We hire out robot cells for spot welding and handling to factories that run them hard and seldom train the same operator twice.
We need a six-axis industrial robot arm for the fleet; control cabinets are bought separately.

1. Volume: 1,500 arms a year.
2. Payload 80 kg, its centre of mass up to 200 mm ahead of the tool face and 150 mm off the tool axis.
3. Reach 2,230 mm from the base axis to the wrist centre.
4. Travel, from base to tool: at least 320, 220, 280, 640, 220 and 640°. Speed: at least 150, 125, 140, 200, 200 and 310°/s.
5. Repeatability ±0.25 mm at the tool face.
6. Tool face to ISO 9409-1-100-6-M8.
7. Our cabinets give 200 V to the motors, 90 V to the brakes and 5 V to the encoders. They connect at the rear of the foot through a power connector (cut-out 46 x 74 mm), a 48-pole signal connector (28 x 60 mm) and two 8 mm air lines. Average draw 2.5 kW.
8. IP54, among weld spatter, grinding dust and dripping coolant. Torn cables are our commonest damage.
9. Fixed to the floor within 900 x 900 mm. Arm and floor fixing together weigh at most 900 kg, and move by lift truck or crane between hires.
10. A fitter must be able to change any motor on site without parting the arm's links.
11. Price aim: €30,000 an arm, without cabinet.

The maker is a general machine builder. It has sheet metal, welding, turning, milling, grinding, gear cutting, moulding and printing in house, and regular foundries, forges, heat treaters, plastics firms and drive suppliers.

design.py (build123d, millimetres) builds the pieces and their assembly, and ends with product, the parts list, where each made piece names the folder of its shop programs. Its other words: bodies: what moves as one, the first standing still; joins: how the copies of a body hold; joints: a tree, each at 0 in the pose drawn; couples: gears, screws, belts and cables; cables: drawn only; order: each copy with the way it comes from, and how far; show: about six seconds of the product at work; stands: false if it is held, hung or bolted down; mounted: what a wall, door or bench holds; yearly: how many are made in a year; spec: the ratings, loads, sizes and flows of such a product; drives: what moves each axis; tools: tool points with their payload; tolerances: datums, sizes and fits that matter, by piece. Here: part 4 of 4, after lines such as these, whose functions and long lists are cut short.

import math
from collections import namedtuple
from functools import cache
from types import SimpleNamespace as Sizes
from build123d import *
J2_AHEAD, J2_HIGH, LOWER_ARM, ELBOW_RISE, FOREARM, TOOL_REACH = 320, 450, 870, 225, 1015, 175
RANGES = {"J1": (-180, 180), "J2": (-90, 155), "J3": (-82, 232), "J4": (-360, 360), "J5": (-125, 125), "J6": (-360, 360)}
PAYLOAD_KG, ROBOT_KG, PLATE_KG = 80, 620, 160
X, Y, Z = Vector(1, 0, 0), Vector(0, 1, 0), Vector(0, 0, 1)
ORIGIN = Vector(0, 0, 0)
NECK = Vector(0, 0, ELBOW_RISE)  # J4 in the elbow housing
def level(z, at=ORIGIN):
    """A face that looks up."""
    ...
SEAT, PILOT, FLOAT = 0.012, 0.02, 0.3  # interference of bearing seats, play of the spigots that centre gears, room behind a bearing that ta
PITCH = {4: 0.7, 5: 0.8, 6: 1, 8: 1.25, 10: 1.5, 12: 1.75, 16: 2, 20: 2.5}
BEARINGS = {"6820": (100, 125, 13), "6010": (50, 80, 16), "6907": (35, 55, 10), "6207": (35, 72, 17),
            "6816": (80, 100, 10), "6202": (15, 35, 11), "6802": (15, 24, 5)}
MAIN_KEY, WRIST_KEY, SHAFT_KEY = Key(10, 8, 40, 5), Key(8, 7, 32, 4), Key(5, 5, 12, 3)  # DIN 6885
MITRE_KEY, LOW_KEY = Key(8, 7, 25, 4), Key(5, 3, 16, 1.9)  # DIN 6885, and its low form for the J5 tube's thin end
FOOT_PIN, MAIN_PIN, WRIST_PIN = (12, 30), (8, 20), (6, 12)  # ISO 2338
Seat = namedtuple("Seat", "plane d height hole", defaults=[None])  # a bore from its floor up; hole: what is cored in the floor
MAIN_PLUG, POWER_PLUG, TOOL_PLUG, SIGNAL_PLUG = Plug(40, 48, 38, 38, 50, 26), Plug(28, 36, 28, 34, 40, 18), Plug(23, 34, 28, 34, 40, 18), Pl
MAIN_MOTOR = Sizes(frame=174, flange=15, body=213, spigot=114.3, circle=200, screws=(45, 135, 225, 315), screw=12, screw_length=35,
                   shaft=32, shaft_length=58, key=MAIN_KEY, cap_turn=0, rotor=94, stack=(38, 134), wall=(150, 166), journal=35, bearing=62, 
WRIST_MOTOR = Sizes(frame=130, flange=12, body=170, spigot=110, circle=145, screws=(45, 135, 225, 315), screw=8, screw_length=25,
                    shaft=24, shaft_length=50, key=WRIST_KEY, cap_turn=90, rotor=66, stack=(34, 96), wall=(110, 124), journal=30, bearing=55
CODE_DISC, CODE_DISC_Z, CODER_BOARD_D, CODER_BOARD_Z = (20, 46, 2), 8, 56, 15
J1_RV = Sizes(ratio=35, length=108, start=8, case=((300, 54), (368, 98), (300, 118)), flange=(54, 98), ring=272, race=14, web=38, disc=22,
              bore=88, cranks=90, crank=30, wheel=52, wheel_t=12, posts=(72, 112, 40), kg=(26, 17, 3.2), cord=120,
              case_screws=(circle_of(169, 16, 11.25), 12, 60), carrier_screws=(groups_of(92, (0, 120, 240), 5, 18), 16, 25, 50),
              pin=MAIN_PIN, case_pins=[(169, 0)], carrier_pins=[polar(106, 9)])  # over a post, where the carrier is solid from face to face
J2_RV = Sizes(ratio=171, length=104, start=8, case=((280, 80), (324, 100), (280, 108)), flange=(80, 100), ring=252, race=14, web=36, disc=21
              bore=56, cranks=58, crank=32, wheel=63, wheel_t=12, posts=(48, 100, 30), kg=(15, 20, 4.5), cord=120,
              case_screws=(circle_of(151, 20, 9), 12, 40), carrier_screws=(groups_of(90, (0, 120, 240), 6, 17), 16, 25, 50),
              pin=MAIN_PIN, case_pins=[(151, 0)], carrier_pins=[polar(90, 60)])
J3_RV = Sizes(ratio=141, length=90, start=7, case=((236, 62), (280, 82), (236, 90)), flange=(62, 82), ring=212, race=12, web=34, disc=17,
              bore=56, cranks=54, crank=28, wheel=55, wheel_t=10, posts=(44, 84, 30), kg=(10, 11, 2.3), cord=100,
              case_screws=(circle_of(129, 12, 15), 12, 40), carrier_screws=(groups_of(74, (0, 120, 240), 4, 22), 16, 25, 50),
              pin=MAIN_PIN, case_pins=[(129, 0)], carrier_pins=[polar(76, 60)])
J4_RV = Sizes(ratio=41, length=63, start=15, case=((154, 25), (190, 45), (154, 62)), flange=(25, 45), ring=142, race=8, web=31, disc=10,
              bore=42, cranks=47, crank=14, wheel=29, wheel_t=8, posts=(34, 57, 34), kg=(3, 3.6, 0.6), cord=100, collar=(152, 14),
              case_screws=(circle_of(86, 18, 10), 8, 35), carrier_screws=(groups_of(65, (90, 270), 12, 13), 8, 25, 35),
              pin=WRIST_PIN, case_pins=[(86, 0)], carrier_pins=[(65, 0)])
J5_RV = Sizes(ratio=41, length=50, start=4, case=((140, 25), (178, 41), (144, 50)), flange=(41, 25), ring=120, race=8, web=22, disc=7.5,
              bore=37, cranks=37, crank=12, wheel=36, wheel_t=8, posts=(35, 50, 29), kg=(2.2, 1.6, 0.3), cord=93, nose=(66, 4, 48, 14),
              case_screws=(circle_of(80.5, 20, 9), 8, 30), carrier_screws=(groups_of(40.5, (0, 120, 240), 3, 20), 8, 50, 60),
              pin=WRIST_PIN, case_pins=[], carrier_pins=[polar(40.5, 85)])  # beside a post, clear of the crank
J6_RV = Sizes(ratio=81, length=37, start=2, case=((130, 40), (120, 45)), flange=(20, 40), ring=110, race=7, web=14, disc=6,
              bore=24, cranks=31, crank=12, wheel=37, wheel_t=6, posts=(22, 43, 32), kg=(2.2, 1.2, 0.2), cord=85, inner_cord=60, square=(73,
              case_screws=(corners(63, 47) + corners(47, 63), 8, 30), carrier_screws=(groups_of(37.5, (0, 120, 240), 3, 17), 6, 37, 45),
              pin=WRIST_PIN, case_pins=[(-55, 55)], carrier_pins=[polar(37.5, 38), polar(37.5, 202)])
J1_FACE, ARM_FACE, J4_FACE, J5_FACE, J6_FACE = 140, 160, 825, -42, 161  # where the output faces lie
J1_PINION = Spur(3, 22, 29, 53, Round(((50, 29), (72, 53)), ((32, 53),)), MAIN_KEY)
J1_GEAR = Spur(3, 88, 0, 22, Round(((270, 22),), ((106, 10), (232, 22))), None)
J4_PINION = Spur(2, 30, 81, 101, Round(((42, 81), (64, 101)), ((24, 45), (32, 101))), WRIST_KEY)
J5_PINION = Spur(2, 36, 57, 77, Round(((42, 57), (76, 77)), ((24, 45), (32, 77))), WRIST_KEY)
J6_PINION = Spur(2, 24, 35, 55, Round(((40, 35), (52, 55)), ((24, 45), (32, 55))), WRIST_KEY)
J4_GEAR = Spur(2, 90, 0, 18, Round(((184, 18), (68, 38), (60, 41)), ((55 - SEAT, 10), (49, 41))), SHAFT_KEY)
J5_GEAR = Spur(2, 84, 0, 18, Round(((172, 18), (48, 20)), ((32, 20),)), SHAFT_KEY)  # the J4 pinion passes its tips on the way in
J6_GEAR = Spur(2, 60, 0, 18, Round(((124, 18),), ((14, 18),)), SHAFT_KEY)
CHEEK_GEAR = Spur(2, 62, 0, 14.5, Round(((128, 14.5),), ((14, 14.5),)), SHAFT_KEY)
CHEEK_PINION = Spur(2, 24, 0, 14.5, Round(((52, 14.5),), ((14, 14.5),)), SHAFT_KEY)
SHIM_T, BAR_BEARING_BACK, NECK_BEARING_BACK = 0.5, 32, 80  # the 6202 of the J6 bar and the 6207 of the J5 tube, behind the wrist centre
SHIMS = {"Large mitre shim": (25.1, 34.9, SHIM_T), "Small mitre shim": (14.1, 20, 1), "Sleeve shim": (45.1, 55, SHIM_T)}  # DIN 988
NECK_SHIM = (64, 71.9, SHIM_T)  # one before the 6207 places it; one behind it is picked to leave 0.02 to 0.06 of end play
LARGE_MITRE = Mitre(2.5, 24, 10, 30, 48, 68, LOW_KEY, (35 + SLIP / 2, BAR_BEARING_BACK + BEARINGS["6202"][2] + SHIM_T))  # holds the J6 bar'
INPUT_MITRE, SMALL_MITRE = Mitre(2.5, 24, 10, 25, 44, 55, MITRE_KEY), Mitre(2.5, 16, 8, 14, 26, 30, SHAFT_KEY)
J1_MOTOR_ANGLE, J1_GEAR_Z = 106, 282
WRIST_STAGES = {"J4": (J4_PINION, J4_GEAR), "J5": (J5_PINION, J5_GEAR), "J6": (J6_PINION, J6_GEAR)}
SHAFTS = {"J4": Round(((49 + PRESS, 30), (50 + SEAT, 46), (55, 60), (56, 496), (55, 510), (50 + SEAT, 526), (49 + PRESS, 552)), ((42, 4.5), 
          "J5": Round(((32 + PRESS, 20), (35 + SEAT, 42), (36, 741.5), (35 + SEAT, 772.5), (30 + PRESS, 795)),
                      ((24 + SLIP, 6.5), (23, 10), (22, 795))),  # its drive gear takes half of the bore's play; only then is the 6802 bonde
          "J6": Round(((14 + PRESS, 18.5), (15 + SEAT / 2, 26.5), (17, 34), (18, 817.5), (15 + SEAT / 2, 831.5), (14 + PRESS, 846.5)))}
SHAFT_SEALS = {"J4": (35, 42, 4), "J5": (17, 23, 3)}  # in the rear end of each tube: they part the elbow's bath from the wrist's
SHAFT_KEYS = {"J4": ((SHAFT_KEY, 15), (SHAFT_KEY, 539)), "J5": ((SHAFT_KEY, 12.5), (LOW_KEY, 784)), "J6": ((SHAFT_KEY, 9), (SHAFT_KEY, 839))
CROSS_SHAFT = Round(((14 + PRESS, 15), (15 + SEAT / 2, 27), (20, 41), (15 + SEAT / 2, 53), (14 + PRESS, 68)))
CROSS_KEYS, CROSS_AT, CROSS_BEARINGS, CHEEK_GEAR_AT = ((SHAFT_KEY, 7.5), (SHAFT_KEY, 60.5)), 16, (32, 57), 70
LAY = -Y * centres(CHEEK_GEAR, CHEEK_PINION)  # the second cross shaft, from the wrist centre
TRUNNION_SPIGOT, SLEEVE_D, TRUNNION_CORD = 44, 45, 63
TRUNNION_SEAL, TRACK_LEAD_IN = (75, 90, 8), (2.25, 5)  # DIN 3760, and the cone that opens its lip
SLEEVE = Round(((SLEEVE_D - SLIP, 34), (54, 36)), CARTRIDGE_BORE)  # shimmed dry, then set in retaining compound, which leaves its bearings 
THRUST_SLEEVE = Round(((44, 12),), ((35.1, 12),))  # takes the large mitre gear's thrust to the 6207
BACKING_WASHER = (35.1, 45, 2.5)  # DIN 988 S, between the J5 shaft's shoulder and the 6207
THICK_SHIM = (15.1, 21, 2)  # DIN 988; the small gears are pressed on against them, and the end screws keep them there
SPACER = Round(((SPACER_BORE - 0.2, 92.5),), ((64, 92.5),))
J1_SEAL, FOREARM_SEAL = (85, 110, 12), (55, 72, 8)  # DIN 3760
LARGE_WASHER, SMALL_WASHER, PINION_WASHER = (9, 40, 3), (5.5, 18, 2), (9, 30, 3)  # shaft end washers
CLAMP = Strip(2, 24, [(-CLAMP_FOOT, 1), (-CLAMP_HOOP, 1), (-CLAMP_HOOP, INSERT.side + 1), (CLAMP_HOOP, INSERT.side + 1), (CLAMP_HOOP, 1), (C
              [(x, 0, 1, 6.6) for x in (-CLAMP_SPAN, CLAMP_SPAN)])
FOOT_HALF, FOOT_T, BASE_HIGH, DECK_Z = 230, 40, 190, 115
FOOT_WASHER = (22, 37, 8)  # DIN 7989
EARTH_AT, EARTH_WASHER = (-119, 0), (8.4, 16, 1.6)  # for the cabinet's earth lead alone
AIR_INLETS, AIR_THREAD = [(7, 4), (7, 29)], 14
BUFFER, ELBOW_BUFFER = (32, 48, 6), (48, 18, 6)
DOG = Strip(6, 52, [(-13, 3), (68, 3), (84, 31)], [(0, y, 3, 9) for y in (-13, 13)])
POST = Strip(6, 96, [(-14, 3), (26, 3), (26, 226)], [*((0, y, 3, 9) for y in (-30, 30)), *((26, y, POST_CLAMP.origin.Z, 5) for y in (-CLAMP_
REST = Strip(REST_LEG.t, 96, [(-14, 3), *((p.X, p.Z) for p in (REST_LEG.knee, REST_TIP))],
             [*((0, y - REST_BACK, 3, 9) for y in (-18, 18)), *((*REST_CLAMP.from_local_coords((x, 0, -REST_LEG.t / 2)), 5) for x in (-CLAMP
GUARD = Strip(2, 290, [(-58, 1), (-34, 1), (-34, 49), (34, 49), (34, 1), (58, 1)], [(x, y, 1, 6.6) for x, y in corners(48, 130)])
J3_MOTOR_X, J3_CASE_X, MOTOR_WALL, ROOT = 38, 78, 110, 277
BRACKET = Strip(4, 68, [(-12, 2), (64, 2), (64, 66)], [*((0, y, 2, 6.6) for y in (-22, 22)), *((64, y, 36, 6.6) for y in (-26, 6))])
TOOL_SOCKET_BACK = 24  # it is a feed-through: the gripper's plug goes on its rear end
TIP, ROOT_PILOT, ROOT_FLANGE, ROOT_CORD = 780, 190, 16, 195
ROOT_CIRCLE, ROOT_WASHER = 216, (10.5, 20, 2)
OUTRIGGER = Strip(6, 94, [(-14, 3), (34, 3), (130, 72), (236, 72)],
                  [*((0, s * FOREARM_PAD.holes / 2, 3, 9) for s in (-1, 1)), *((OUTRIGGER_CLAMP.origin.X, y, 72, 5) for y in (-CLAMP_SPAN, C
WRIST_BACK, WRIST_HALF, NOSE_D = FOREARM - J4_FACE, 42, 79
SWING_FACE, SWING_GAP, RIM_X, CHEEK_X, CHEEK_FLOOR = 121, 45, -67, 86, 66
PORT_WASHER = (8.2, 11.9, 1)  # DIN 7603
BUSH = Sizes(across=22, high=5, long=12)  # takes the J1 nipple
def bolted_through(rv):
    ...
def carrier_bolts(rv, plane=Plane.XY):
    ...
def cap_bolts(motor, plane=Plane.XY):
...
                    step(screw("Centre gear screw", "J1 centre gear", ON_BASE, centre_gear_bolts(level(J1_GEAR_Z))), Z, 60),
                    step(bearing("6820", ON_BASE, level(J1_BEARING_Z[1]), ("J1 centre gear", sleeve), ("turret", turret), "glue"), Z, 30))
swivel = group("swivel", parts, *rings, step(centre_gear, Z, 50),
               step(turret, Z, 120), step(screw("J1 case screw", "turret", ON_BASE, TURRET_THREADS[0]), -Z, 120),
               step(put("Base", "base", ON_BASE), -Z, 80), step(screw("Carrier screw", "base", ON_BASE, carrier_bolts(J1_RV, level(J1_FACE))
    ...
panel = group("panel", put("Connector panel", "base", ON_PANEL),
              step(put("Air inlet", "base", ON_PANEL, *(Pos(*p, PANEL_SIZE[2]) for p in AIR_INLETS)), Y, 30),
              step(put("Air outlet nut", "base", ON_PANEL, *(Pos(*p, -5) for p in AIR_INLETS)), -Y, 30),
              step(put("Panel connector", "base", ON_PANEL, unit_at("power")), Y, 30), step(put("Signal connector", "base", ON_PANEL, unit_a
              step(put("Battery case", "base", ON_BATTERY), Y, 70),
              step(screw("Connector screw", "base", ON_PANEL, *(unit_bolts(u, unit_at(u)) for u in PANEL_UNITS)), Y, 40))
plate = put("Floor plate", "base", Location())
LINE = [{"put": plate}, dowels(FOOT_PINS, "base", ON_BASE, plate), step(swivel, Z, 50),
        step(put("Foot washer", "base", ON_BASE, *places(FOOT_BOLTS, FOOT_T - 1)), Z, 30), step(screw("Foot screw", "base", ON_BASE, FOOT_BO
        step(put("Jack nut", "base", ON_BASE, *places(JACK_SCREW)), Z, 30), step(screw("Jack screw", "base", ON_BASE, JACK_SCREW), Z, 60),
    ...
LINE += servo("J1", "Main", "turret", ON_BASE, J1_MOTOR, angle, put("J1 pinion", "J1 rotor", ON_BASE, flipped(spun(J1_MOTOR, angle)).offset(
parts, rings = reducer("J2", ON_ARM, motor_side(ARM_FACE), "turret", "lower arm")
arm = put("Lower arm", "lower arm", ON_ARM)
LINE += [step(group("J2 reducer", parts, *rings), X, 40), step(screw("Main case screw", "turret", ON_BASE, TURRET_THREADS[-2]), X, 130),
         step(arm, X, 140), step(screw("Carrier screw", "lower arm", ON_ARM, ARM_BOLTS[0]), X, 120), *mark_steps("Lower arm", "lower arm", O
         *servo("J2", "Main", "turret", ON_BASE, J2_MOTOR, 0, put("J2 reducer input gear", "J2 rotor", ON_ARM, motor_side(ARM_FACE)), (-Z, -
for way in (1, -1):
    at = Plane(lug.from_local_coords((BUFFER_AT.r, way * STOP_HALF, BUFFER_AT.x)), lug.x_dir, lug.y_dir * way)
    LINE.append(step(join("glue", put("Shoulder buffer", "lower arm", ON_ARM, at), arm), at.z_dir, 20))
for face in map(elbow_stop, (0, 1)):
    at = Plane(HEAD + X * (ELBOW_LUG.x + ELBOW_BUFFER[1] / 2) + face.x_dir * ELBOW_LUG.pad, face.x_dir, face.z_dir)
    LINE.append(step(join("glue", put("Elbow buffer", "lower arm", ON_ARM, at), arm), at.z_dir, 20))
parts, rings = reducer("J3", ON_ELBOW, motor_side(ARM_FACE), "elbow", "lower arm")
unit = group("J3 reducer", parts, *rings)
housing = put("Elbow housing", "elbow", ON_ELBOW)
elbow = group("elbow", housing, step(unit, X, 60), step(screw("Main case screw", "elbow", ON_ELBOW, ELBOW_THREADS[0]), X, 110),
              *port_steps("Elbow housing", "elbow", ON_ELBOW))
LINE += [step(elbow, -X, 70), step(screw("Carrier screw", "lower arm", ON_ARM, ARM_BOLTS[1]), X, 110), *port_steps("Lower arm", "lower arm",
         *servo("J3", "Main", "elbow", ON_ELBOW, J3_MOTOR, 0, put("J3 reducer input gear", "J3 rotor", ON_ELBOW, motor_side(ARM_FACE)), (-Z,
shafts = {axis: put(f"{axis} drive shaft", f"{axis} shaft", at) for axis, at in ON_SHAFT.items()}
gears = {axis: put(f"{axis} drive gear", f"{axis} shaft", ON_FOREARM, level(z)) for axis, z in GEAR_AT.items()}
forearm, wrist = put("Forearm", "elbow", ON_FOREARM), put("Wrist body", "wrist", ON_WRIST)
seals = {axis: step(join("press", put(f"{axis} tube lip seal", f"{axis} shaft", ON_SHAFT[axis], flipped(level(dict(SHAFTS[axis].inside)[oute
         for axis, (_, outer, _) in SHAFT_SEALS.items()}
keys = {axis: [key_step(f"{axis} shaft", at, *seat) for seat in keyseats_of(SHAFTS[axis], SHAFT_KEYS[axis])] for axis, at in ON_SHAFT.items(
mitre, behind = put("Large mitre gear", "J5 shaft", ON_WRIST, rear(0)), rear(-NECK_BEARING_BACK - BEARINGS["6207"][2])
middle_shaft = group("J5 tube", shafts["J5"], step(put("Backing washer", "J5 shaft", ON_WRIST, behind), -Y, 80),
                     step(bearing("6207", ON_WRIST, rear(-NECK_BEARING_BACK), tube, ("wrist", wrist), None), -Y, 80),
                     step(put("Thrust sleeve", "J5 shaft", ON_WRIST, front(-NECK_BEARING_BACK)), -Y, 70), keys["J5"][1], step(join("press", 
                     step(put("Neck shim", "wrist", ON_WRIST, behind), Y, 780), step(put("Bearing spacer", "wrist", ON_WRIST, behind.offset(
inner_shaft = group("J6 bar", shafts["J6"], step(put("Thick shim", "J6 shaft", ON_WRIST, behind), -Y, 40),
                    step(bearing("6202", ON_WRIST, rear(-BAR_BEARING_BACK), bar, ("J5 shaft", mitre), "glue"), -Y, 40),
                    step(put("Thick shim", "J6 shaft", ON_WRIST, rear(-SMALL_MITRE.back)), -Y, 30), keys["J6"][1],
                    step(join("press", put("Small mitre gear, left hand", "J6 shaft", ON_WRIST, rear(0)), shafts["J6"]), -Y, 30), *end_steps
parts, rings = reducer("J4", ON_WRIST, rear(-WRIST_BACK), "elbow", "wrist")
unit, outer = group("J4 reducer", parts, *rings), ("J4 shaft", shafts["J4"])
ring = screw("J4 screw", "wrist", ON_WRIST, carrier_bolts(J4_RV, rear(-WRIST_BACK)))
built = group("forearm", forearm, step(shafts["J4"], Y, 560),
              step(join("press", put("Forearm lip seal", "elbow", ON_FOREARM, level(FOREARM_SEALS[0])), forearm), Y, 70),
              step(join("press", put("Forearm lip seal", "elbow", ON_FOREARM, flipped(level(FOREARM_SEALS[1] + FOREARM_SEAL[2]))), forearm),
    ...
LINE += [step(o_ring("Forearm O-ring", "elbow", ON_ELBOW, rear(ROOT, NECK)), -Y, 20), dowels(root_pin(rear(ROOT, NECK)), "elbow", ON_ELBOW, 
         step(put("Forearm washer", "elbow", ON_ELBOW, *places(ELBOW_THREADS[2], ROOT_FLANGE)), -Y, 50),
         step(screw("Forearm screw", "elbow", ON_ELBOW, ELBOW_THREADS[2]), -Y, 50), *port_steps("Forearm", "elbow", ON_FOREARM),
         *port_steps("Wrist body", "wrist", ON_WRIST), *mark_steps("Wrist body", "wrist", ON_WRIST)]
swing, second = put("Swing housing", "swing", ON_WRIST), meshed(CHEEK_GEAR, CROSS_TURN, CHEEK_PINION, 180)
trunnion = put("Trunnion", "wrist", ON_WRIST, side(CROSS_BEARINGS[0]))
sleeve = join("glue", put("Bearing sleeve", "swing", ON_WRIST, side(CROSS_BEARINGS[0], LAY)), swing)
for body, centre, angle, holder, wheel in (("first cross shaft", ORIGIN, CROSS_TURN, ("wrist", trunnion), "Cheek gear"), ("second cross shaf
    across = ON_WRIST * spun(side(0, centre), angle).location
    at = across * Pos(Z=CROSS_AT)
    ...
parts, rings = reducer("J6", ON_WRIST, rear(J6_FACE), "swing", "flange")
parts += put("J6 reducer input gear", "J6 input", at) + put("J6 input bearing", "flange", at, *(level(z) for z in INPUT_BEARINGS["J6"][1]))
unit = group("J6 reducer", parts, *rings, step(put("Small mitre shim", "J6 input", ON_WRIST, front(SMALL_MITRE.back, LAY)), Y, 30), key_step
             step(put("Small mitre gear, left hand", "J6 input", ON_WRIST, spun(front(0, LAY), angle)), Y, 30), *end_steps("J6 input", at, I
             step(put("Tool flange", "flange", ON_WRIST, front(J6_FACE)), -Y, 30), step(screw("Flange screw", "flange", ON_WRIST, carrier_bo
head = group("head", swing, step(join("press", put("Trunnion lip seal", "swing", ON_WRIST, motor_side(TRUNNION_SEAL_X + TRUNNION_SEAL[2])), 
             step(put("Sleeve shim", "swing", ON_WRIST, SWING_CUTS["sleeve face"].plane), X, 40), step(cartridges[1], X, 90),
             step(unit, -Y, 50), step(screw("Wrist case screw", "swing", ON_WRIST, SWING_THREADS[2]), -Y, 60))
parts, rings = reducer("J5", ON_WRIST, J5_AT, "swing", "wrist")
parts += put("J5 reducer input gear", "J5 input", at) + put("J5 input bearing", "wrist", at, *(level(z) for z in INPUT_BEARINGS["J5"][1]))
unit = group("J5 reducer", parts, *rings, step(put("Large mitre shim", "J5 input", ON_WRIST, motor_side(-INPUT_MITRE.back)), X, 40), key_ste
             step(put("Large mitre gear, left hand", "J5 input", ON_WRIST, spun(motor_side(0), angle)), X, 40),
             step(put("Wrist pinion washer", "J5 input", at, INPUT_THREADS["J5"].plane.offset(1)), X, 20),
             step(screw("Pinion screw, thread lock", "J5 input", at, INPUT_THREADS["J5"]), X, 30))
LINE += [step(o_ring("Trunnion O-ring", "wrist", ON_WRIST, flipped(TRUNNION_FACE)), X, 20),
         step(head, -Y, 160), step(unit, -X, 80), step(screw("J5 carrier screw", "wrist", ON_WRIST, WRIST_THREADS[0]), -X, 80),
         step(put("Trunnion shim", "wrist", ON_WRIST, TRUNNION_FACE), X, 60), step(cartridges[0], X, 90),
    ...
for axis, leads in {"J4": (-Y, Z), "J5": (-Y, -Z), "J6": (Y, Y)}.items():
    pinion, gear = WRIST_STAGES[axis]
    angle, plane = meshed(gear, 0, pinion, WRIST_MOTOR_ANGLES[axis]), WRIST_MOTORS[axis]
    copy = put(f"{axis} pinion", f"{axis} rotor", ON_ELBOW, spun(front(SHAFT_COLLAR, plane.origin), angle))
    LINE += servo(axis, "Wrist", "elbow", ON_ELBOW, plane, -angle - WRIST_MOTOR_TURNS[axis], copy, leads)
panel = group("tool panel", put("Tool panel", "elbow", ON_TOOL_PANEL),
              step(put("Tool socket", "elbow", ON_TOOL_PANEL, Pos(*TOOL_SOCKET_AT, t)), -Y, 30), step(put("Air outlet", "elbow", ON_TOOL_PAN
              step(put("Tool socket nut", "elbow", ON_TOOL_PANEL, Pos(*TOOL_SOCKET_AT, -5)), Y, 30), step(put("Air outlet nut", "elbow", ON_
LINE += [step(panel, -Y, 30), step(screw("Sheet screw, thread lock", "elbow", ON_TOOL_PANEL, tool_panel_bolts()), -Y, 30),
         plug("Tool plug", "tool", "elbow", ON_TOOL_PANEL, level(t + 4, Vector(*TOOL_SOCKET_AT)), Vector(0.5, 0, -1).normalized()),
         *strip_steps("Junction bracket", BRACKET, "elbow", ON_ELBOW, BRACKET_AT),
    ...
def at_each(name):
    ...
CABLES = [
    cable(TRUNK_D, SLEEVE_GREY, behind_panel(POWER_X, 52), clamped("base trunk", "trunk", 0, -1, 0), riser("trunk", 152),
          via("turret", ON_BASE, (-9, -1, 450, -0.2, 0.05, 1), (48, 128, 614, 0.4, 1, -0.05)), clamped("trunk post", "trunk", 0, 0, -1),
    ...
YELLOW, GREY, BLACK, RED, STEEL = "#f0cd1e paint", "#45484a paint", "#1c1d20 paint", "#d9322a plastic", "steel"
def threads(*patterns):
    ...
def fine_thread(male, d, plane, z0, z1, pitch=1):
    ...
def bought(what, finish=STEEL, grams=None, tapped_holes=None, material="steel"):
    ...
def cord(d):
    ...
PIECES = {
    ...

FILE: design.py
    "Forearm washer": {"bought": "ISO7089 M10", "finish": "blackened steel"},
    **{"Dowel {}x{}".format(*pin): {"bought": "ISO2338 {}x{}".format(*pin)} for pin in (FOOT_PIN, MAIN_PIN, WRIST_PIN)},
    **{name: bought("parallel key DIN 6885 A {}x{}x{}".format(*key)) for key, name in KEY_NAMES.items()},
    "Main pinion washer": bought("shaft end washer {}x{}x{}".format(*LARGE_WASHER)),
    "Wrist pinion washer": bought("shaft end washer {}x{}x{}".format(*PINION_WASHER)),
    "Shaft end washer": bought("shaft end washer {}x{}x{}".format(*SMALL_WASHER)),
    "Foot washer": bought("thick washer DIN 7989 {}x{}x{}".format(*FOOT_WASHER), "zinc steel"),
    "Jack nut": {"bought": "ISO4032 M20", "finish": "blackened steel"},
    "Grease nipple": bought("grease nipple DIN 71412 A M8", "brass", 5, fine_thread(True, 8, Plane.XY, 0, -6, PITCH[8])),
    "Reducing bush": bought("reducing bush M16 to M8, with sealing coat", "brass", 28,
                            fine_thread(True, 16, Plane.XY, 0, -BUSH.long, PITCH[16]) + fine_thread(False, 8, Plane.XY, BUSH.high, -BUSH.long, PITCH[8]), "brass"),
    **{name: bought(what, BLACK, grams, fine_thread(False, PLUGS[name].thread, Plane.XY, 0, 13), "aluminium")
       for name, what, grams in (("Main power plug", "keyed angle plug M40, 8 poles, 600 V 80 A", 320), ("Power plug", "keyed angle plug M28, 8 poles, 600 V 46 A", 130),
                                 ("Tool plug", "keyed angle plug M23, 12 poles, 60 V 5 A", 110))},
    "Signal plug": bought("keyed angle plug M16, 10 poles, 60 V 3 A", "black plastic", 25, fine_thread(True, SIGNAL_PLUG.thread, Plane.XY, 0, -8), "zinc"),
    "Panel connector": bought("bulkhead power connector, 600 V 100 A: nine such contacts, twelve of 25 A, earth on the frame; sealed flange, potted back", "aluminium", 380, material="aluminium"),
    "Signal connector": bought("shielded bulkhead connector, 48 poles, 50 V 5 A; sealed flange, potted back", "aluminium", 190, material="aluminium"),
    "Battery case": bought("panel case for four D cells, with contacts", "black plastic", 160, threads(LID_BOLTS), "ABS"),
    "Battery lid": bought("lid with spring contacts for the case of four D cells", "black plastic", 35, material="ABS"),
    "Cell": bought("alkaline cell LR20 1.5 V, encoder backup", "zinc steel", 140),
    "Harness junction": bought("terminal housing with twelve cable glands, 600 V 100 A", BLACK, 800, threads(JUNCTION_BOLTS), "aluminium"),
    "Tool socket": bought("bulkhead feed-through M23, 12 poles, a socket at each end, 24 V tool signals", BLACK, 60,
                          fine_thread(True, TOOL_PLUG.thread, Plane.XY, 0, -TOOL_SOCKET_BACK) + fine_thread(True, TOOL_PLUG.thread, Plane.XY, 4, 16), "aluminium"),
    "Tool socket nut": bought("lock nut M23x1", "zinc steel", 12, fine_thread(False, TOOL_PLUG.thread, Plane.XY, 0, 5)),
    **{name: bought(f"{kind}bulkhead push-in fitting M14 for 8 mm tube", "brass", 30, fine_thread(True, AIR_THREAD, Plane.XY, 0, -12), "brass")
       for name, kind in (("Air inlet", ""), ("Air outlet", "plugged "))},
    "Air outlet nut": bought("lock nut M14x1", "brass", 6, fine_thread(False, AIR_THREAD, Plane.XY, 0, 5), "brass"),
}
for size, what, kg in (("Main", "AC servo motor 174 frame, 200 V 5.5 kW, 30 N m, 4000 rpm, with 40 N m brake and absolute encoder, oil-tight at the shaft", (7, 9, 6.5, 3)),
                       ("Wrist", "AC servo motor 130 frame, 200 V 2.5 kW, 8 N m, 5000 rpm, with 12 N m brake and absolute encoder, oil-tight at the shaft", (3, 3.2, 2.4, 1.3))):
    m = MOTORS[size]
    PIECES |= {f"{size} motor housing": bought(what, BLACK, 1000 * kg[0], threads(cap_bolts(m, level(m.body))) + fine_thread(True, m.plug.thread, power_socket(m), 0, 12), "aluminium"),
               f"{size} motor stator": bought(what, "copper", 1000 * kg[1]),
               f"{size} motor rotor": bought(what, STEEL, 1000 * kg[2], threads(rotor_end_bolt(m))),
               f"{size} motor brake": bought(what, "zinc steel", 1000 * kg[3]),
               f"{size} motor encoder": bought(what, "aluminium", 140, fine_thread(False, SIGNAL_PLUG.thread, signal_socket(), 0, -10), "aluminium"),
               f"{size} motor code disc": bought(what, "clear", 7, material="glass"),
               f"{size} motor encoder board": bought(what, "green plastic", 12, material="FR4"),
               f"{size} motor bearing": bought(what, STEEL, 140),
               f"{size} motor shaft seal": bought(what, "black rubber", 10, material="rubber FKM"),
               f"{size} motor key": bought("parallel key DIN 6885 A {}x{}x{}".format(*m.key)),
               f"{size} motor O-ring": cord(motor_cord(m))}
    if m is MAIN_MOTOR:
        PIECES["Main motor terminal cover"] = bought(what, RED, 15, material="PA6-GF30")
CASE_THREADS = {"J5": threads(round_cover_bolts(level(J5_RV.length))),
                "J6": [row for port in ports_of("J6 reducer case") for row in fine_thread(False, port.size, port.plane, 0, -port_thread(port), PITCH[port.size])]}
for (axis, rv), rating in zip(REDUCERS.items(), (1960, 4900, 1960, 412, 412, 245)):
    what = f"{axis} cycloidal reducer, {rating} N m, ratio {rv.ratio}, with angular contact main bearings"
    PIECES |= {f"{axis} reducer case": bought(what, BLACK, 1000 * rv.kg[0], CASE_THREADS.get(axis)),
               f"{axis} reducer carrier": bought(what, "blackened steel", 1000 * rv.kg[1], None if bolted_through(rv) else threads(carrier_bolts(rv))),
               f"{axis} reducer input gear": bought(what, tapped_holes=threads(INPUT_THREADS[axis]) if axis in INPUT_THREADS else None),
               f"{axis} cycloid disc": bought(what, grams=1000 * rv.kg[2]),
               f"{axis} eccentric shaft": bought(what), f"{axis} main bearing": bought(what),
               f"{axis} output seal": bought(what, "black rubber", material="rubber FKM"), f"{axis} case O-ring": cord(case_cord(rv))}
    if rv.cord:
        PIECES[f"{axis} carrier O-ring"] = cord(rv.cord)
    if axis in INPUT_BEARINGS:
        PIECES[f"{axis} input bearing"] = bought(what)

BODIES = {"base": []}
for name, copies in COPIES.items():
    for k, (body, _) in enumerate(copies):
        BODIES.setdefault(body, []).append(f"{name}-{k + 1}")

def bands(cuts, *datums, pilots=(), near=0.06, small=None, close=None, floors=()):
    """A casting's drawing: it seats on the first of its cuts named, and centres on the second; its bores are toleranced about their sizes.
    near, small: the zones of its seats, and of those to 110; close: the joint whose seats are ground in line; floors: the faces that place a mitre gear."""
    def floor(cut):
        return list(cut.plane.from_local_coords(((cut.d if isinstance(cut, Seat) else cut.outer) / 2 - 6, 0, 0)))

    def wall(seat):
        return list(seat.plane.from_local_coords((seat.d / 2, 0, seat.height / 2)))

    def band(name, seat):
        if name[:2] == close:
            return {"size": "H6", "position": 0.02, "ra": 0.8}
        return {"size": "JS7" if "bearing" in name else "H7", "position": small if small and seat.d <= 110 else near, "ra": 1.6}

    bores = [{"at": wall(cut), **band(name, cut)} for name, cut in cuts.items() if name.endswith("seat")]
    return {"general": "ISO 2768-mK", "datums": [floor(cuts[datums[0]]), wall(cuts[datums[1]])],
            "features": bores + [{"at": list(at), "size": [-0.025, PILOT], "position": near, "ra": 1.6} for at in pilots] + [{"at": list(at), "place": 0.05} for at in floors]}


def length_band(datum, face, place):
    """How closely one face (r, z) of a turned piece is placed from another."""
    return {"general": "ISO 2768-mK", "datums": [[0, *datum]], "features": [{"at": [0, *face], "place": place}]}


def ring_band(ring):
    r = (ring.outside[0][0] + ring.inside[0][0]) / 4
    return length_band((r, 0), (r, length_of(ring)), 0.03)


def shoulder(shaft, k):
    """A point on the face that ends a shaft's step."""
    (d, z), (after, _) = shaft.outside[k:k + 2]
    return min(d, after) / 2 + 0.25, z


def hinge(name, on, moves, frame, at, axis):
    joint = {"name": name, "type": "hinge", "on": on, "moves": moves, "at": list(frame.position + at), "axis": list(axis)}
    return joint | ({"range": list(RANGES[name])} if name in RANGES else {})


def spindle(name, on, frame, at, axis):
    return hinge(name, on, name, frame, at, axis)


def geared(follows, drive, follower, driver, ratio):
    return {"follows": follows, "drive": drive, "between": [follower, driver], "ratio": ratio}


def reduced(follows, axis, way):
    return geared(follows, axis, f"{axis} reducer input gear-1", f"{axis} eccentric shaft-1", way * REDUCERS[axis].ratio) | {"unit": True}


def drive(axis, size, number, rated, peak, speed, **more):
    return {"joint": axis, "by": [f"{size} motor stator-{number}", f"{size} motor rotor-{number}"], "rated": rated, "peak": peak, "speed": speed, "brake": True, **more}


if __name__ == "__main__":
    assembly = Compound(children=[
        *[place * make_floor_plate() for place in at_each("Floor plate")],  # Floor plate
        *[place * make_base() for place in at_each("Base")],  # Base
        *[place * make_turret() for place in at_each("Turret")],  # Turret
        *[place * make_lower_arm() for place in at_each("Lower arm")],  # Lower arm
        *[place * make_elbow_housing() for place in at_each("Elbow housing")],  # Elbow housing
        *[place * make_forearm() for place in at_each("Forearm")],  # Forearm
        *[place * make_wrist_body() for place in at_each("Wrist body")],  # Wrist body
        *[place * make_swing_housing() for place in at_each("Swing housing")],  # Swing housing
        *[place * make_round_cover() for place in at_each("Round cover")],  # Round cover
        *[place * make_gear_cover() for place in at_each("Gear cover")],  # Gear cover
        *[place * make_round_cover_gasket() for place in at_each("Round cover gasket")],  # Round cover gasket
        *[place * make_gear_cover_gasket() for place in at_each("Gear cover gasket")],  # Gear cover gasket
        *[place * make_tool_flange() for place in at_each("Tool flange")],  # Tool flange
        *[place * make_cable_tube() for place in at_each("Cable tube")],  # Cable tube
        *[place * make_trunnion() for place in at_each("Trunnion")],  # Trunnion
        *[place * make_trunnion_shim() for place in at_each("Trunnion shim")],  # Trunnion shim
        *[place * make_sleeve(SLEEVE) for place in at_each("Bearing sleeve")],  # Bearing sleeve
        *[place * make_sleeve(SPACER) for place in at_each("Bearing spacer")],  # Bearing spacer
        *[place * make_sleeve(THRUST_SLEEVE) for place in at_each("Thrust sleeve")],  # Thrust sleeve
        *[place * make_tube_gasket() for place in at_each("Tube gasket")],  # Tube gasket
        *[place * make_spur_gear(J1_PINION) for place in at_each("J1 pinion")],  # J1 pinion
        *[place * make_spur_gear(J1_GEAR) for place in at_each("J1 centre gear")],  # J1 centre gear
        *[place * make_spur_gear(J4_PINION) for place in at_each("J4 pinion")],  # J4 pinion
        *[place * make_spur_gear(J4_GEAR) for place in at_each("J4 drive gear")],  # J4 drive gear
        *[place * make_shaft(SHAFTS["J4"], SHAFT_KEYS["J4"]) for place in at_each("J4 drive shaft")],  # J4 drive shaft
        *[place * make_spur_gear(J5_PINION) for place in at_each("J5 pinion")],  # J5 pinion
        *[place * make_spur_gear(J5_GEAR) for place in at_each("J5 drive gear")],  # J5 drive gear
        *[place * make_shaft(SHAFTS["J5"], SHAFT_KEYS["J5"]) for place in at_each("J5 drive shaft")],  # J5 drive shaft
        *[place * make_spur_gear(J6_PINION) for place in at_each("J6 pinion")],  # J6 pinion
        *[place * make_spur_gear(J6_GEAR) for place in at_each("J6 drive gear")],  # J6 drive gear
        *[place * make_shaft(SHAFTS["J6"], SHAFT_KEYS["J6"]) for place in at_each("J6 drive shaft")],  # J6 drive shaft
        *[place * make_shaft(CROSS_SHAFT, CROSS_KEYS) for place in at_each("Cross shaft")],  # Cross shaft
        *[place * make_spur_gear(CHEEK_GEAR) for place in at_each("Cheek gear")],  # Cheek gear
        *[place * make_spur_gear(CHEEK_PINION) for place in at_each("Cheek pinion")],  # Cheek pinion
        *[place * make_mitre_gear(LARGE_MITRE, 1) for place in at_each("Large mitre gear")],  # Large mitre gear
        *[place * make_mitre_gear(INPUT_MITRE, -1) for place in at_each("Large mitre gear, left hand")],  # Large mitre gear, left hand
        *[place * make_mitre_gear(SMALL_MITRE, 1) for place in at_each("Small mitre gear")],  # Small mitre gear
        *[place * make_mitre_gear(SMALL_MITRE, -1) for place in at_each("Small mitre gear, left hand")],  # Small mitre gear, left hand
        *[place * make_strip(DOG, "J1 dog") for place in at_each("J1 dog")],  # J1 dog
        *[place * make_strip(POST) for place in at_each("Harness post")],  # Harness post
        *[place * make_strip(REST) for place in at_each("Harness rest")],  # Harness rest
        *[place * make_strip(OUTRIGGER) for place in at_each("Harness outrigger")],  # Harness outrigger
        *[place * make_strip(CLAMP) for place in at_each("Harness clamp")],  # Harness clamp
        *[place * make_strip(GUARD) for place in at_each("Harness guard")],  # Harness guard
        *[place * make_strip(BRACKET) for place in at_each("Junction bracket")],  # Junction bracket
        *[place * make_connector_panel() for place in at_each("Connector panel")],  # Connector panel
        *[place * make_panel_gasket() for place in at_each("Panel gasket")],  # Panel gasket
        *[place * make_tool_panel() for place in at_each("Tool panel")],  # Tool panel
        *[place * make_mark_plate() for place in at_each("Mark plate")],  # Mark plate
        *[place * make_buffer(*BUFFER) for place in at_each("Shoulder buffer")],  # Shoulder buffer
        *[place * make_buffer(*ELBOW_BUFFER) for place in at_each("Elbow buffer")],  # Elbow buffer
        *[place * make_encoder_cap(MAIN_MOTOR.frame) for place in at_each("Main encoder cap")],  # Main encoder cap
        *[place * make_cap_gasket("Main") for place in at_each("Main cap gasket")],  # Main cap gasket
        *[place * make_motor_housing("Main") for place in at_each("Main motor housing")],  # Main motor housing
        *[place * make_motor_stator("Main") for place in at_each("Main motor stator")],  # Main motor stator
        *[place * make_motor_rotor("Main") for place in at_each("Main motor rotor")],  # Main motor rotor
        *[place * make_motor_brake("Main") for place in at_each("Main motor brake")],  # Main motor brake
        *[place * make_pulse_coder() for place in at_each("Main motor encoder")],  # Main motor encoder
        *[place * make_washer(*CODE_DISC) for place in at_each("Main motor code disc")],  # Main motor code disc
        *[place * make_coder_board() for place in at_each("Main motor encoder board")],  # Main motor encoder board
        *[place * make_unit_bearing(MAIN_MOTOR.journal, MAIN_MOTOR.bearing, 14) for place in at_each("Main motor bearing")],  # Main motor bearing
        *[place * make_lip_seal(*motor_seal(MAIN_MOTOR)) for place in at_each("Main motor shaft seal")],  # Main motor shaft seal
        *[place * make_key(MAIN_KEY) for place in at_each("Main motor key")],  # Main motor key
        *[place * make_o_ring(motor_cord(MAIN_MOTOR)) for place in at_each("Main motor O-ring")],  # Main motor O-ring
        *[place * make_encoder_cap(WRIST_MOTOR.frame) for place in at_each("Wrist encoder cap")],  # Wrist encoder cap
        *[place * make_cap_gasket("Wrist") for place in at_each("Wrist cap gasket")],  # Wrist cap gasket
        *[place * make_motor_housing("Wrist") for place in at_each("Wrist motor housing")],  # Wrist motor housing
        *[place * make_motor_stator("Wrist") for place in at_each("Wrist motor stator")],  # Wrist motor stator
        *[place * make_motor_rotor("Wrist") for place in at_each("Wrist motor rotor")],  # Wrist motor rotor
        *[place * make_motor_brake("Wrist") for place in at_each("Wrist motor brake")],  # Wrist motor brake
        *[place * make_pulse_coder() for place in at_each("Wrist motor encoder")],  # Wrist motor encoder
        *[place * make_washer(*CODE_DISC) for place in at_each("Wrist motor code disc")],  # Wrist motor code disc
        *[place * make_coder_board() for place in at_each("Wrist motor encoder board")],  # Wrist motor encoder board
        *[place * make_unit_bearing(WRIST_MOTOR.journal, WRIST_MOTOR.bearing, 14) for place in at_each("Wrist motor bearing")],  # Wrist motor bearing
        *[place * make_lip_seal(*motor_seal(WRIST_MOTOR)) for place in at_each("Wrist motor shaft seal")],  # Wrist motor shaft seal
        *[place * make_key(WRIST_KEY) for place in at_each("Wrist motor key")],  # Wrist motor key
        *[place * make_o_ring(motor_cord(WRIST_MOTOR)) for place in at_each("Wrist motor O-ring")],  # Wrist motor O-ring
        *[place * make_reducer_case("J1") for place in at_each("J1 reducer case")],  # J1 reducer case
        *[place * make_reducer_carrier("J1") for place in at_each("J1 reducer carrier")],  # J1 reducer carrier
        *[place * make_reducer_input("J1") for place in at_each("J1 reducer input gear")],  # J1 reducer input gear
        *[place * make_cycloid_disc("J1") for place in at_each("J1 cycloid disc")],  # J1 cycloid disc
        *[place * make_crank("J1") for place in at_each("J1 eccentric shaft")],  # J1 eccentric shaft
        *[place * make_unit_bearing(carrier_d(J1_RV), J1_RV.ring, J1_RV.race) for place in at_each("J1 main bearing")],  # J1 main bearing
        *[place * make_lip_seal(*seal_sizes(J1_RV)) for place in at_each("J1 output seal")],  # J1 output seal
        *[place * make_o_ring(case_cord(J1_RV)) for place in at_each("J1 case O-ring")],  # J1 case O-ring
        *[place * make_o_ring(J1_RV.cord) for place in at_each("J1 carrier O-ring")],  # J1 carrier O-ring
        *[place * make_reducer_case("J2") for place in at_each("J2 reducer case")],  # J2 reducer case
        *[place * make_reducer_carrier("J2") for place in at_each("J2 reducer carrier")],  # J2 reducer carrier
        *[place * make_reducer_input("J2") for place in at_each("J2 reducer input gear")],  # J2 reducer input gear
        *[place * make_cycloid_disc("J2") for place in at_each("J2 cycloid disc")],  # J2 cycloid disc
        *[place * make_crank("J2") for place in at_each("J2 eccentric shaft")],  # J2 eccentric shaft
        *[place * make_unit_bearing(carrier_d(J2_RV), J2_RV.ring, J2_RV.race) for place in at_each("J2 main bearing")],  # J2 main bearing
        *[place * make_lip_seal(*seal_sizes(J2_RV)) for place in at_each("J2 output seal")],  # J2 output seal
        *[place * make_o_ring(case_cord(J2_RV)) for place in at_each("J2 case O-ring")],  # J2 case O-ring
        *[place * make_o_ring(J2_RV.cord) for place in at_each("J2 carrier O-ring")],  # J2 carrier O-ring
        *[place * make_reducer_case("J3") for place in at_each("J3 reducer case")],  # J3 reducer case
        *[place * make_reducer_carrier("J3") for place in at_each("J3 reducer carrier")],  # J3 reducer carrier
        *[place * make_reducer_input("J3") for place in at_each("J3 reducer input gear")],  # J3 reducer input gear
        *[place * make_cycloid_disc("J3") for place in at_each("J3 cycloid disc")],  # J3 cycloid disc
        *[place * make_crank("J3") for place in at_each("J3 eccentric shaft")],  # J3 eccentric shaft
        *[place * make_unit_bearing(carrier_d(J3_RV), J3_RV.ring, J3_RV.race) for place in at_each("J3 main bearing")],  # J3 main bearing
        *[place * make_lip_seal(*seal_sizes(J3_RV)) for place in at_each("J3 output seal")],  # J3 output seal
        *[place * make_o_ring(case_cord(J3_RV)) for place in at_each("J3 case O-ring")],  # J3 case O-ring
        *[place * make_o_ring(J3_RV.cord) for place in at_each("J3 carrier O-ring")],  # J3 carrier O-ring
        *[place * make_reducer_case("J4") for place in at_each("J4 reducer case")],  # J4 reducer case
        *[place * make_reducer_carrier("J4") for place in at_each("J4 reducer carrier")],  # J4 reducer carrier
        *[place * make_reducer_input("J4") for place in at_each("J4 reducer input gear")],  # J4 reducer input gear
        *[place * make_cycloid_disc("J4") for place in at_each("J4 cycloid disc")],  # J4 cycloid disc
        *[place * make_crank("J4") for place in at_each("J4 eccentric shaft")],  # J4 eccentric shaft
        *[place * make_unit_bearing(carrier_d(J4_RV), J4_RV.ring, J4_RV.race) for place in at_each("J4 main bearing")],  # J4 main bearing
        *[place * make_lip_seal(*seal_sizes(J4_RV)) for place in at_each("J4 output seal")],  # J4 output seal
        *[place * make_o_ring(case_cord(J4_RV)) for place in at_each("J4 case O-ring")],  # J4 case O-ring
        *[place * make_o_ring(J4_RV.cord) for place in at_each("J4 carrier O-ring")],  # J4 carrier O-ring
        *[place * make_reducer_case("J5") for place in at_each("J5 reducer case")],  # J5 reducer case
        *[place * make_reducer_carrier("J5") for place in at_each("J5 reducer carrier")],  # J5 reducer carrier
        *[place * make_reducer_input("J5") for place in at_each("J5 reducer input gear")],  # J5 reducer input gear
        *[place * make_cycloid_disc("J5") for place in at_each("J5 cycloid disc")],  # J5 cycloid disc
        *[place * make_crank("J5") for place in at_each("J5 eccentric shaft")],  # J5 eccentric shaft
        *[place * make_unit_bearing(carrier_d(J5_RV), J5_RV.ring, J5_RV.race) for place in at_each("J5 main bearing")],  # J5 main bearing
        *[place * make_lip_seal(*seal_sizes(J5_RV)) for place in at_each("J5 output seal")],  # J5 output seal
        *[place * make_o_ring(case_cord(J5_RV)) for place in at_each("J5 case O-ring")],  # J5 case O-ring
        *[place * make_o_ring(J5_RV.cord) for place in at_each("J5 carrier O-ring")],  # J5 carrier O-ring
        *[place * make_unit_bearing(*INPUT_BEARINGS["J5"][0]) for place in at_each("J5 input bearing")],  # J5 input bearing
        *[place * make_reducer_case("J6") for place in at_each("J6 reducer case")],  # J6 reducer case
        *[place * make_reducer_carrier("J6") for place in at_each("J6 reducer carrier")],  # J6 reducer carrier
        *[place * make_reducer_input("J6") for place in at_each("J6 reducer input gear")],  # J6 reducer input gear
        *[place * make_cycloid_disc("J6") for place in at_each("J6 cycloid disc")],  # J6 cycloid disc
        *[place * make_crank("J6") for place in at_each("J6 eccentric shaft")],  # J6 eccentric shaft
        *[place * make_unit_bearing(carrier_d(J6_RV), J6_RV.ring, J6_RV.race) for place in at_each("J6 main bearing")],  # J6 main bearing
        *[place * make_lip_seal(*seal_sizes(J6_RV)) for place in at_each("J6 output seal")],  # J6 output seal
        *[place * make_o_ring(case_cord(J6_RV)) for place in at_each("J6 case O-ring")],  # J6 case O-ring
        *[place * make_o_ring(J6_RV.cord) for place in at_each("J6 carrier O-ring")],  # J6 carrier O-ring
        *[place * make_unit_bearing(*INPUT_BEARINGS["J6"][0]) for place in at_each("J6 input bearing")],  # J6 input bearing
        *[place * make_inner_ring(*BEARINGS["6820"]) for place in at_each("Bearing 6820 inner ring")],  # Bearing 6820 inner ring
        *[place * make_outer_ring(*BEARINGS["6820"]) for place in at_each("Bearing 6820 outer ring")],  # Bearing 6820 outer ring
        *[place * make_inner_ring(*BEARINGS["6010"]) for place in at_each("Bearing 6010 inner ring")],  # Bearing 6010 inner ring
        *[place * make_outer_ring(*BEARINGS["6010"]) for place in at_each("Bearing 6010 outer ring")],  # Bearing 6010 outer ring
        *[place * make_inner_ring(*BEARINGS["6907"]) for place in at_each("Bearing 6907 inner ring")],  # Bearing 6907 inner ring
        *[place * make_outer_ring(*BEARINGS["6907"]) for place in at_each("Bearing 6907 outer ring")],  # Bearing 6907 outer ring
        *[place * make_inner_ring(*BEARINGS["6207"]) for place in at_each("Bearing 6207 inner ring")],  # Bearing 6207 inner ring
        *[place * make_outer_ring(*BEARINGS["6207"]) for place in at_each("Bearing 6207 outer ring")],  # Bearing 6207 outer ring
        *[place * make_inner_ring(*BEARINGS["6816"]) for place in at_each("Bearing 6816 inner ring")],  # Bearing 6816 inner ring
        *[place * make_outer_ring(*BEARINGS["6816"]) for place in at_each("Bearing 6816 outer ring")],  # Bearing 6816 outer ring
        *[place * make_inner_ring(*BEARINGS["6202"]) for place in at_each("Bearing 6202 inner ring")],  # Bearing 6202 inner ring
        *[place * make_outer_ring(*BEARINGS["6202"]) for place in at_each("Bearing 6202 outer ring")],  # Bearing 6202 outer ring
        *[place * make_inner_ring(*BEARINGS["6802"]) for place in at_each("Bearing 6802 inner ring")],  # Bearing 6802 inner ring
        *[place * make_outer_ring(*BEARINGS["6802"]) for place in at_each("Bearing 6802 outer ring")],  # Bearing 6802 outer ring
        *[place * make_lip_seal(*J1_SEAL) for place in at_each("Tube lip seal")],  # Tube lip seal
        *[place * make_lip_seal(*FOREARM_SEAL) for place in at_each("Forearm lip seal")],  # Forearm lip seal
        *[place * make_lip_seal(*SHAFT_SEALS["J4"]) for place in at_each("J4 tube lip seal")],  # J4 tube lip seal
        *[place * make_lip_seal(*SHAFT_SEALS["J5"]) for place in at_each("J5 tube lip seal")],  # J5 tube lip seal
        *[place * make_o_ring(ROOT_CORD) for place in at_each("Forearm O-ring")],  # Forearm O-ring
        *[place * make_lip_seal(*TRUNNION_SEAL) for place in at_each("Trunnion lip seal")],  # Trunnion lip seal
        *[place * make_o_ring(TRUNNION_CORD) for place in at_each("Trunnion O-ring")],  # Trunnion O-ring
        *[place * make_o_ring(J6_RV.inner_cord) for place in at_each("J6 inner O-ring")],  # J6 inner O-ring
        *[place * make_washer(*PORT_WASHER) for place in at_each("Copper washer")],  # Copper washer
        *[place * make_insert("Trunk insert") for place in at_each("Trunk insert")],  # Trunk insert
        *[place * make_insert("Lead insert") for place in at_each("Lead insert")],  # Lead insert
        *[place * make_edge_grommet() for place in at_each("Edge grommet")],  # Edge grommet
        *[place * make_cap_grommet() for place in at_each("Cap grommet")],  # Cap grommet
        *[place * make_washer(*THICK_SHIM) for place in at_each("Thick shim")],  # Thick shim
        *[place * make_washer(*SHIMS["Large mitre shim"]) for place in at_each("Large mitre shim")],  # Large mitre shim
        *[place * make_washer(*SHIMS["Small mitre shim"]) for place in at_each("Small mitre shim")],  # Small mitre shim
        *[place * make_washer(*SHIMS["Sleeve shim"]) for place in at_each("Sleeve shim")],  # Sleeve shim
        *[place * make_washer(*NECK_SHIM) for place in at_each("Neck shim")],  # Neck shim
        *[place * make_washer(*BACKING_WASHER) for place in at_each("Backing washer")],  # Backing washer
        *[place * make_washer(*EARTH_WASHER) for place in at_each("Earth washer")],  # Earth washer
        *[place * make_washer(*ROOT_WASHER) for place in at_each("Forearm washer")],  # Forearm washer
        *[place * make_dowel(*FOOT_PIN) for place in at_each("Dowel 12x30")],  # Dowel 12x30
        *[place * make_dowel(*MAIN_PIN) for place in at_each("Dowel 8x20")],  # Dowel 8x20
        *[place * make_dowel(*WRIST_PIN) for place in at_each("Dowel 6x12")],  # Dowel 6x12
        *[place * make_terminal_cover() for place in at_each("Main motor terminal cover")],  # Main motor terminal cover
        *[place * make_key(SHAFT_KEY) for place in at_each("Shaft key")],  # Shaft key
        *[place * make_key(LOW_KEY) for place in at_each("Low key")],  # Low key
        *[place * make_key(MITRE_KEY) for place in at_each("Mitre key")],  # Mitre key
        *[place * make_washer(*LARGE_WASHER) for place in at_each("Main pinion washer")],  # Main pinion washer
        *[place * make_washer(*PINION_WASHER) for place in at_each("Wrist pinion washer")],  # Wrist pinion washer
        *[place * make_washer(*SMALL_WASHER) for place in at_each("Shaft end washer")],  # Shaft end washer
        *[place * make_washer(*FOOT_WASHER) for place in at_each("Foot washer")],  # Foot washer
        *[place * make_nut(20, 30, 18) for place in at_each("Jack nut")],  # Jack nut
        *[place * make_grease_nipple() for place in at_each("Grease nipple")],  # Grease nipple
        *[place * make_reducing_bush() for place in at_each("Reducing bush")],  # Reducing bush
        *[place * make_power_plug(MAIN_PLUG) for place in at_each("Main power plug")],  # Main power plug
        *[place * make_power_plug(POWER_PLUG) for place in at_each("Power plug")],  # Power plug
        *[place * make_power_plug(TOOL_PLUG) for place in at_each("Tool plug")],  # Tool plug
        *[place * make_signal_plug() for place in at_each("Signal plug")],  # Signal plug
        *[place * make_panel_connector("power") for place in at_each("Panel connector")],  # Panel connector
        *[place * make_panel_connector("signal") for place in at_each("Signal connector")],  # Signal connector
        *[place * make_battery_case() for place in at_each("Battery case")],  # Battery case
        *[place * make_battery_lid() for place in at_each("Battery lid")],  # Battery lid
        *[place * make_cell() for place in at_each("Cell")],  # Cell
        *[place * make_junction() for place in at_each("Harness junction")],  # Harness junction
        *[place * make_bulkhead(TOOL_PLUG.thread, 32, 12, TOOL_SOCKET_BACK) for place in at_each("Tool socket")],  # Tool socket
        *[place * make_nut(TOOL_PLUG.thread, 30, 5) for place in at_each("Tool socket nut")],  # Tool socket nut
        *[place * make_bulkhead(AIR_THREAD, 17, 10) for place in at_each("Air outlet")],  # Air outlet
        *[place * make_bulkhead(AIR_THREAD, 17, 10, through=6) for place in at_each("Air inlet")],  # Air inlet
        *[place * make_nut(AIR_THREAD, 19, 5) for place in at_each("Air outlet nut")],  # Air outlet nut

        *[place * make_screw(*SCREWS["Cap screw"]) for place in at_each("Cap screw")],  # Cap screw
        *[place * make_screw(*SCREWS["Pinion screw, thread lock"]) for place in at_each("Pinion screw, thread lock")],  # Pinion screw, thread lock
        *[place * make_screw(*SCREWS["Shaft end screw, thread lock"]) for place in at_each("Shaft end screw, thread lock")],  # Shaft end screw, thread lock
        *[place * make_screw(*SCREWS["Grease outlet screw"]) for place in at_each("Grease outlet screw")],  # Grease outlet screw
        *[place * make_screw(*SCREWS["Bracket screw, thread lock"]) for place in at_each("Bracket screw, thread lock")],  # Bracket screw, thread lock
        *[place * make_screw(*SCREWS["Clamp screw, thread lock"]) for place in at_each("Clamp screw, thread lock")],  # Clamp screw, thread lock
        *[place * make_screw(*SCREWS["Centre gear screw"]) for place in at_each("Centre gear screw")],  # Centre gear screw
        *[place * make_screw(*SCREWS["J1 case screw"]) for place in at_each("J1 case screw")],  # J1 case screw
        *[place * make_screw(*SCREWS["Carrier screw"]) for place in at_each("Carrier screw")],  # Carrier screw
        *[place * make_screw(*SCREWS["Tube screw, thread lock"]) for place in at_each("Tube screw, thread lock")],  # Tube screw, thread lock
        *[place * make_screw(*SCREWS["Connector screw"]) for place in at_each("Connector screw")],  # Connector screw
        *[place * make_screw(*SCREWS["Foot screw"]) for place in at_each("Foot screw")],  # Foot screw
        *[place * make_screw(*SCREWS["Jack screw"]) for place in at_each("Jack screw")],  # Jack screw
        *[place * make_screw(*SCREWS["Sheet screw, thread lock"]) for place in at_each("Sheet screw, thread lock")],  # Sheet screw, thread lock
        *[place * make_screw(*SCREWS["Earth screw"]) for place in at_each("Earth screw")],  # Earth screw
        *[place * make_screw(*SCREWS["Lid screw"]) for place in at_each("Lid screw")],  # Lid screw
        *[place * make_screw(*SCREWS["Mark screw, thread lock"]) for place in at_each("Mark screw, thread lock")],  # Mark screw, thread lock
        *[place * make_screw(*SCREWS["Main case screw"]) for place in at_each("Main case screw")],  # Main case screw
        *[place * make_screw(*SCREWS["J4 screw"]) for place in at_each("J4 screw")],  # J4 screw
        *[place * make_screw(*SCREWS["Forearm screw"]) for place in at_each("Forearm screw")],  # Forearm screw
        *[place * make_screw(*SCREWS["J5 carrier screw"]) for place in at_each("J5 carrier screw")],  # J5 carrier screw
        *[place * make_screw(*SCREWS["Wrist case screw"]) for place in at_each("Wrist case screw")],  # Wrist case screw
        *[place * make_screw(*SCREWS["Round cover screw, thread lock"]) for place in at_each("Round cover screw, thread lock")],  # Round cover screw, thread lock
        *[place * make_screw(*SCREWS["Flange screw"]) for place in at_each("Flange screw")],  # Flange screw
        *[place * make_screw(*SCREWS["Trunnion screw"]) for place in at_each("Trunnion screw")],  # Trunnion screw
        *[place * make_screw(*SCREWS["Gear cover screw, thread lock"]) for place in at_each("Gear cover screw, thread lock")],  # Gear cover screw, thread lock
        *[place * make_screw(*SCREWS["Main motor screw"]) for place in at_each("Main motor screw")],  # Main motor screw
        *[place * make_screw(*SCREWS["Wrist motor screw"]) for place in at_each("Wrist motor screw")],  # Wrist motor screw
    ])

product = {
    "name": "Six-axis industrial robot arm, 80 kg",
    "yearly": 1500,
    "pieces": PIECES,
    "bodies": BODIES,
    "joins": JOINS,  # glue: the buffers are bonded; the bearing sleeve and the outer rings of both 6820, the 6816 and the J6 bar slide into retaining compound
    "joints": [hinge("J1", "base", "turret", ON_BASE, Z * BASE_HIGH, Z), hinge("J2", "turret", "lower arm", ON_ARM, X * 100, X),
               hinge("J3", "lower arm", "elbow", ON_ELBOW, X * 110, -X), hinge("J4", "elbow", "wrist", ON_ELBOW, NECK - Y * TIP, -Y),
               hinge("J5", "wrist", "swing", ON_WRIST, ORIGIN, -X), hinge("J6", "swing", "flange", ON_WRIST, -Y * J6_FACE, -Y),
               spindle("J1 centre gear", "turret", ON_BASE, Z * J1_GEAR_Z, Z), spindle("J1 rotor", "turret", ON_BASE, J1_MOTOR.origin, Z),
               spindle("J2 rotor", "turret", ON_BASE, J2_MOTOR.origin, X), spindle("J3 rotor", "elbow", ON_ELBOW, J3_MOTOR.origin, -X),
               spindle("J4 shaft", "elbow", ON_ELBOW, NECK - Y * ROOT, -Y),
               spindle("J5 input", "swing", ON_WRIST, X * J5_FACE, -X), spindle("J5 shaft", "wrist", ON_WRIST, Y * NECK_BEARING_BACK, -Y),
               spindle("J6 input", "swing", ON_WRIST, -Y * SWING_FACE, -Y), spindle("second cross shaft", "swing", ON_WRIST, LAY + X * WRIST_HALF, X),
               spindle("first cross shaft", "wrist", ON_WRIST, X * WRIST_HALF, X), spindle("J6 shaft", "wrist", ON_WRIST, Y * NECK_BEARING_BACK, -Y),
               *(spindle(f"{axis} rotor", "elbow", ON_ELBOW, at.origin, -Y) for axis, at in WRIST_MOTORS.items())],
    # The wrist is coupled: the J5 and J6 shafts also go round with J4, and the cheek gears roll with J5, which the controller makes up for.
    # A couple has one driver, so each holds with the other wrist axes at rest
    "couples": [reduced("J1 centre gear", "J1", -1), geared("J1 rotor", "J1 centre gear", "J1 pinion-1", "J1 centre gear-1", -J1_GEAR.teeth / J1_PINION.teeth),
                reduced("J2 rotor", "J2", 1), reduced("J3 rotor", "J3", -1),
                reduced("J4 shaft", "J4", 1), reduced("J5 input", "J5", -1), reduced("J6 input", "J6", 1),
                # the large mitres are 1:1; one is counted on the swing housing and the other on the wrist body, hence 40:41
                geared("J5 shaft", "J5 input", "Large mitre gear-1", "Large mitre gear, left hand-1", (J5_RV.ratio - 1) / J5_RV.ratio),
                geared("second cross shaft", "J6 input", "Small mitre gear-2", "Small mitre gear, left hand-2", -1),
                geared("first cross shaft", "second cross shaft", "Cheek gear-1", "Cheek pinion-1", -CHEEK_PINION.teeth / CHEEK_GEAR.teeth),
                geared("J6 shaft", "first cross shaft", "Small mitre gear, left hand-1", "Small mitre gear-1", 1),
                *(geared(f"{axis} rotor", f"{axis} shaft", f"{axis} pinion-1", f"{axis} drive gear-1", -gear.teeth / pinion.teeth)
                  for axis, (pinion, gear) in WRIST_STAGES.items())],
    # The J6 motor turns along with both J4 and J5; "with" names only J5
    "drives": [drive("J1", "Main", 1, 1960, 4900, 170), drive("J2", "Main", 2, 4350, 9000, 140), drive("J3", "Main", 3, 1900, 4000, 160),
               drive("J4", "Wrist", 1, 380, 950, 230), drive("J5", "Wrist", 2, 380, 950, 230, **{"with": "J4"}), drive("J6", "Wrist", 3, 200, 500, 350, **{"with": "J5"})],
    "tools": [{"on": "Tool flange-1", "at": list(ON_WRIST.position - Y * TOOL_REACH), "payload_kg": PAYLOAD_KG}],
    # Rails, all from the cabinet (left out) through the panel's power and signal connectors, but the last:
    #   motor power, 200 V three-phase from the six-axis amplifier: J1 and J3 21 A on 6 mm2, J2 38 A on 10 mm2, each 80 A for a second, on the nine large contacts;
    #     J4 to J6 7 A, 17 A for a second, on 1.5 mm2; an earth core in each lead; breaker, fuses and overload trip are in the cabinet
    #   brakes, 90 V DC from the amplifier's brake output: 0.5 A each, on one pair of contacts
    #   encoders, 5 V from the servo card: 0.3 A each, with a serial pair to its input, six contacts each; tool signals, 24 V 1 A, twelve contacts
    #   encoder backup, 6 V from the four cells: under 1 mA
    # J1 and J2: a power and brake lead and an encoder lead each, from the two connectors up the cable tube.
    # J3 to J6, the tool socket and two air tubes: the sleeved trunk from the panel to the junction at the elbow, then such leads.
    # All leads are torsion cable for 360 degrees a metre; J1 asks 220 at most.
    # The stop buttons are on cabinet and pendant; they cut motor power and drop the brakes. The arm has no fan and no other sensor.
    "cables": CABLES,
    "order": ORDER + LINE,  # the harness is laid in before its clamps, guard and the panel are fitted; cables have no step
    "show": [{"move": {"J1": -50, "J2": 35, "J3": 5, "J5": -60}, "seconds": 1.2},
             {"move": {"J2": 52, "J3": 8, "J5": -46, "J6": 90}, "seconds": 0.8},
             {"move": {"J1": 0, "J2": -10, "J3": 15, "J5": -110}, "seconds": 1.2},
             {"move": {"J1": 65, "J2": 25, "J3": 30, "J4": 120, "J5": 65, "J6": -180}, "seconds": 1.6},
             {"move": {"J1": 0, "J2": 0, "J3": 0, "J4": 0, "J5": 0, "J6": 0}, "seconds": 1.4}],
    # The J2 and J3 motors carry their reducers' sun gears: each motor seat is finished with its case seat in one holding, and is placed from it
    "tolerances": {"Base": bands(BASE_CUTS, "carrier seat", "carrier seat"), "Lower arm": bands(ARM_CUTS, "J2 carrier seat", "J2 carrier seat", near=0.12),
                   "Turret": bands(TURRET_CUTS, "J2 case face", "J2 case seat", near=0.07, close="J2"), "Elbow housing": bands(ELBOW_CUTS, "J3 case face", "J3 case seat", near=0.07, close="J3"),
                   "Forearm": bands(FOREARM_CUTS, "tip face", "J4 case seat", pilots=[((ROOT_PILOT - PILOT) / 2, 0, ROOT - 4)], near=0.08, small=0.06),
                   "Wrist body": bands(WRIST_CUTS, "back face", "J4 carrier seat",
                                       floors=[WRIST_CUTS[name].plane.origin + Z * r for name, r in (("J4 carrier seat", 45), ("bearing seat", 34.5), ("J5 carrier face", 50), ("trunnion face", 37))]),
                   "Swing housing": bands(SWING_CUTS, "J5 case face", "J5 case seat", floors=[SWING_CUTS[name].plane.origin + Z * r for name, r in (("sleeve face", 25), ("J6 case face", 68))]),
                   "Bearing spacer": ring_band(SPACER), "Thrust sleeve": ring_band(THRUST_SLEEVE),
                   **{f"{axis} drive shaft": length_band(shoulder(SHAFTS[axis], a), shoulder(SHAFTS[axis], b), 0.15) for axis, a, b in (("J5", 2, 0), ("J6", 3, 1))}},
    "stands": False,
    "mounted": ["Floor plate-1"],
    "spec": {"grams": 1000 * (ROBOT_KG + PLATE_KG), "watts": 2500, "ip": 54, "mates": [["Tool flange-1", "PCD 100"]]},
}
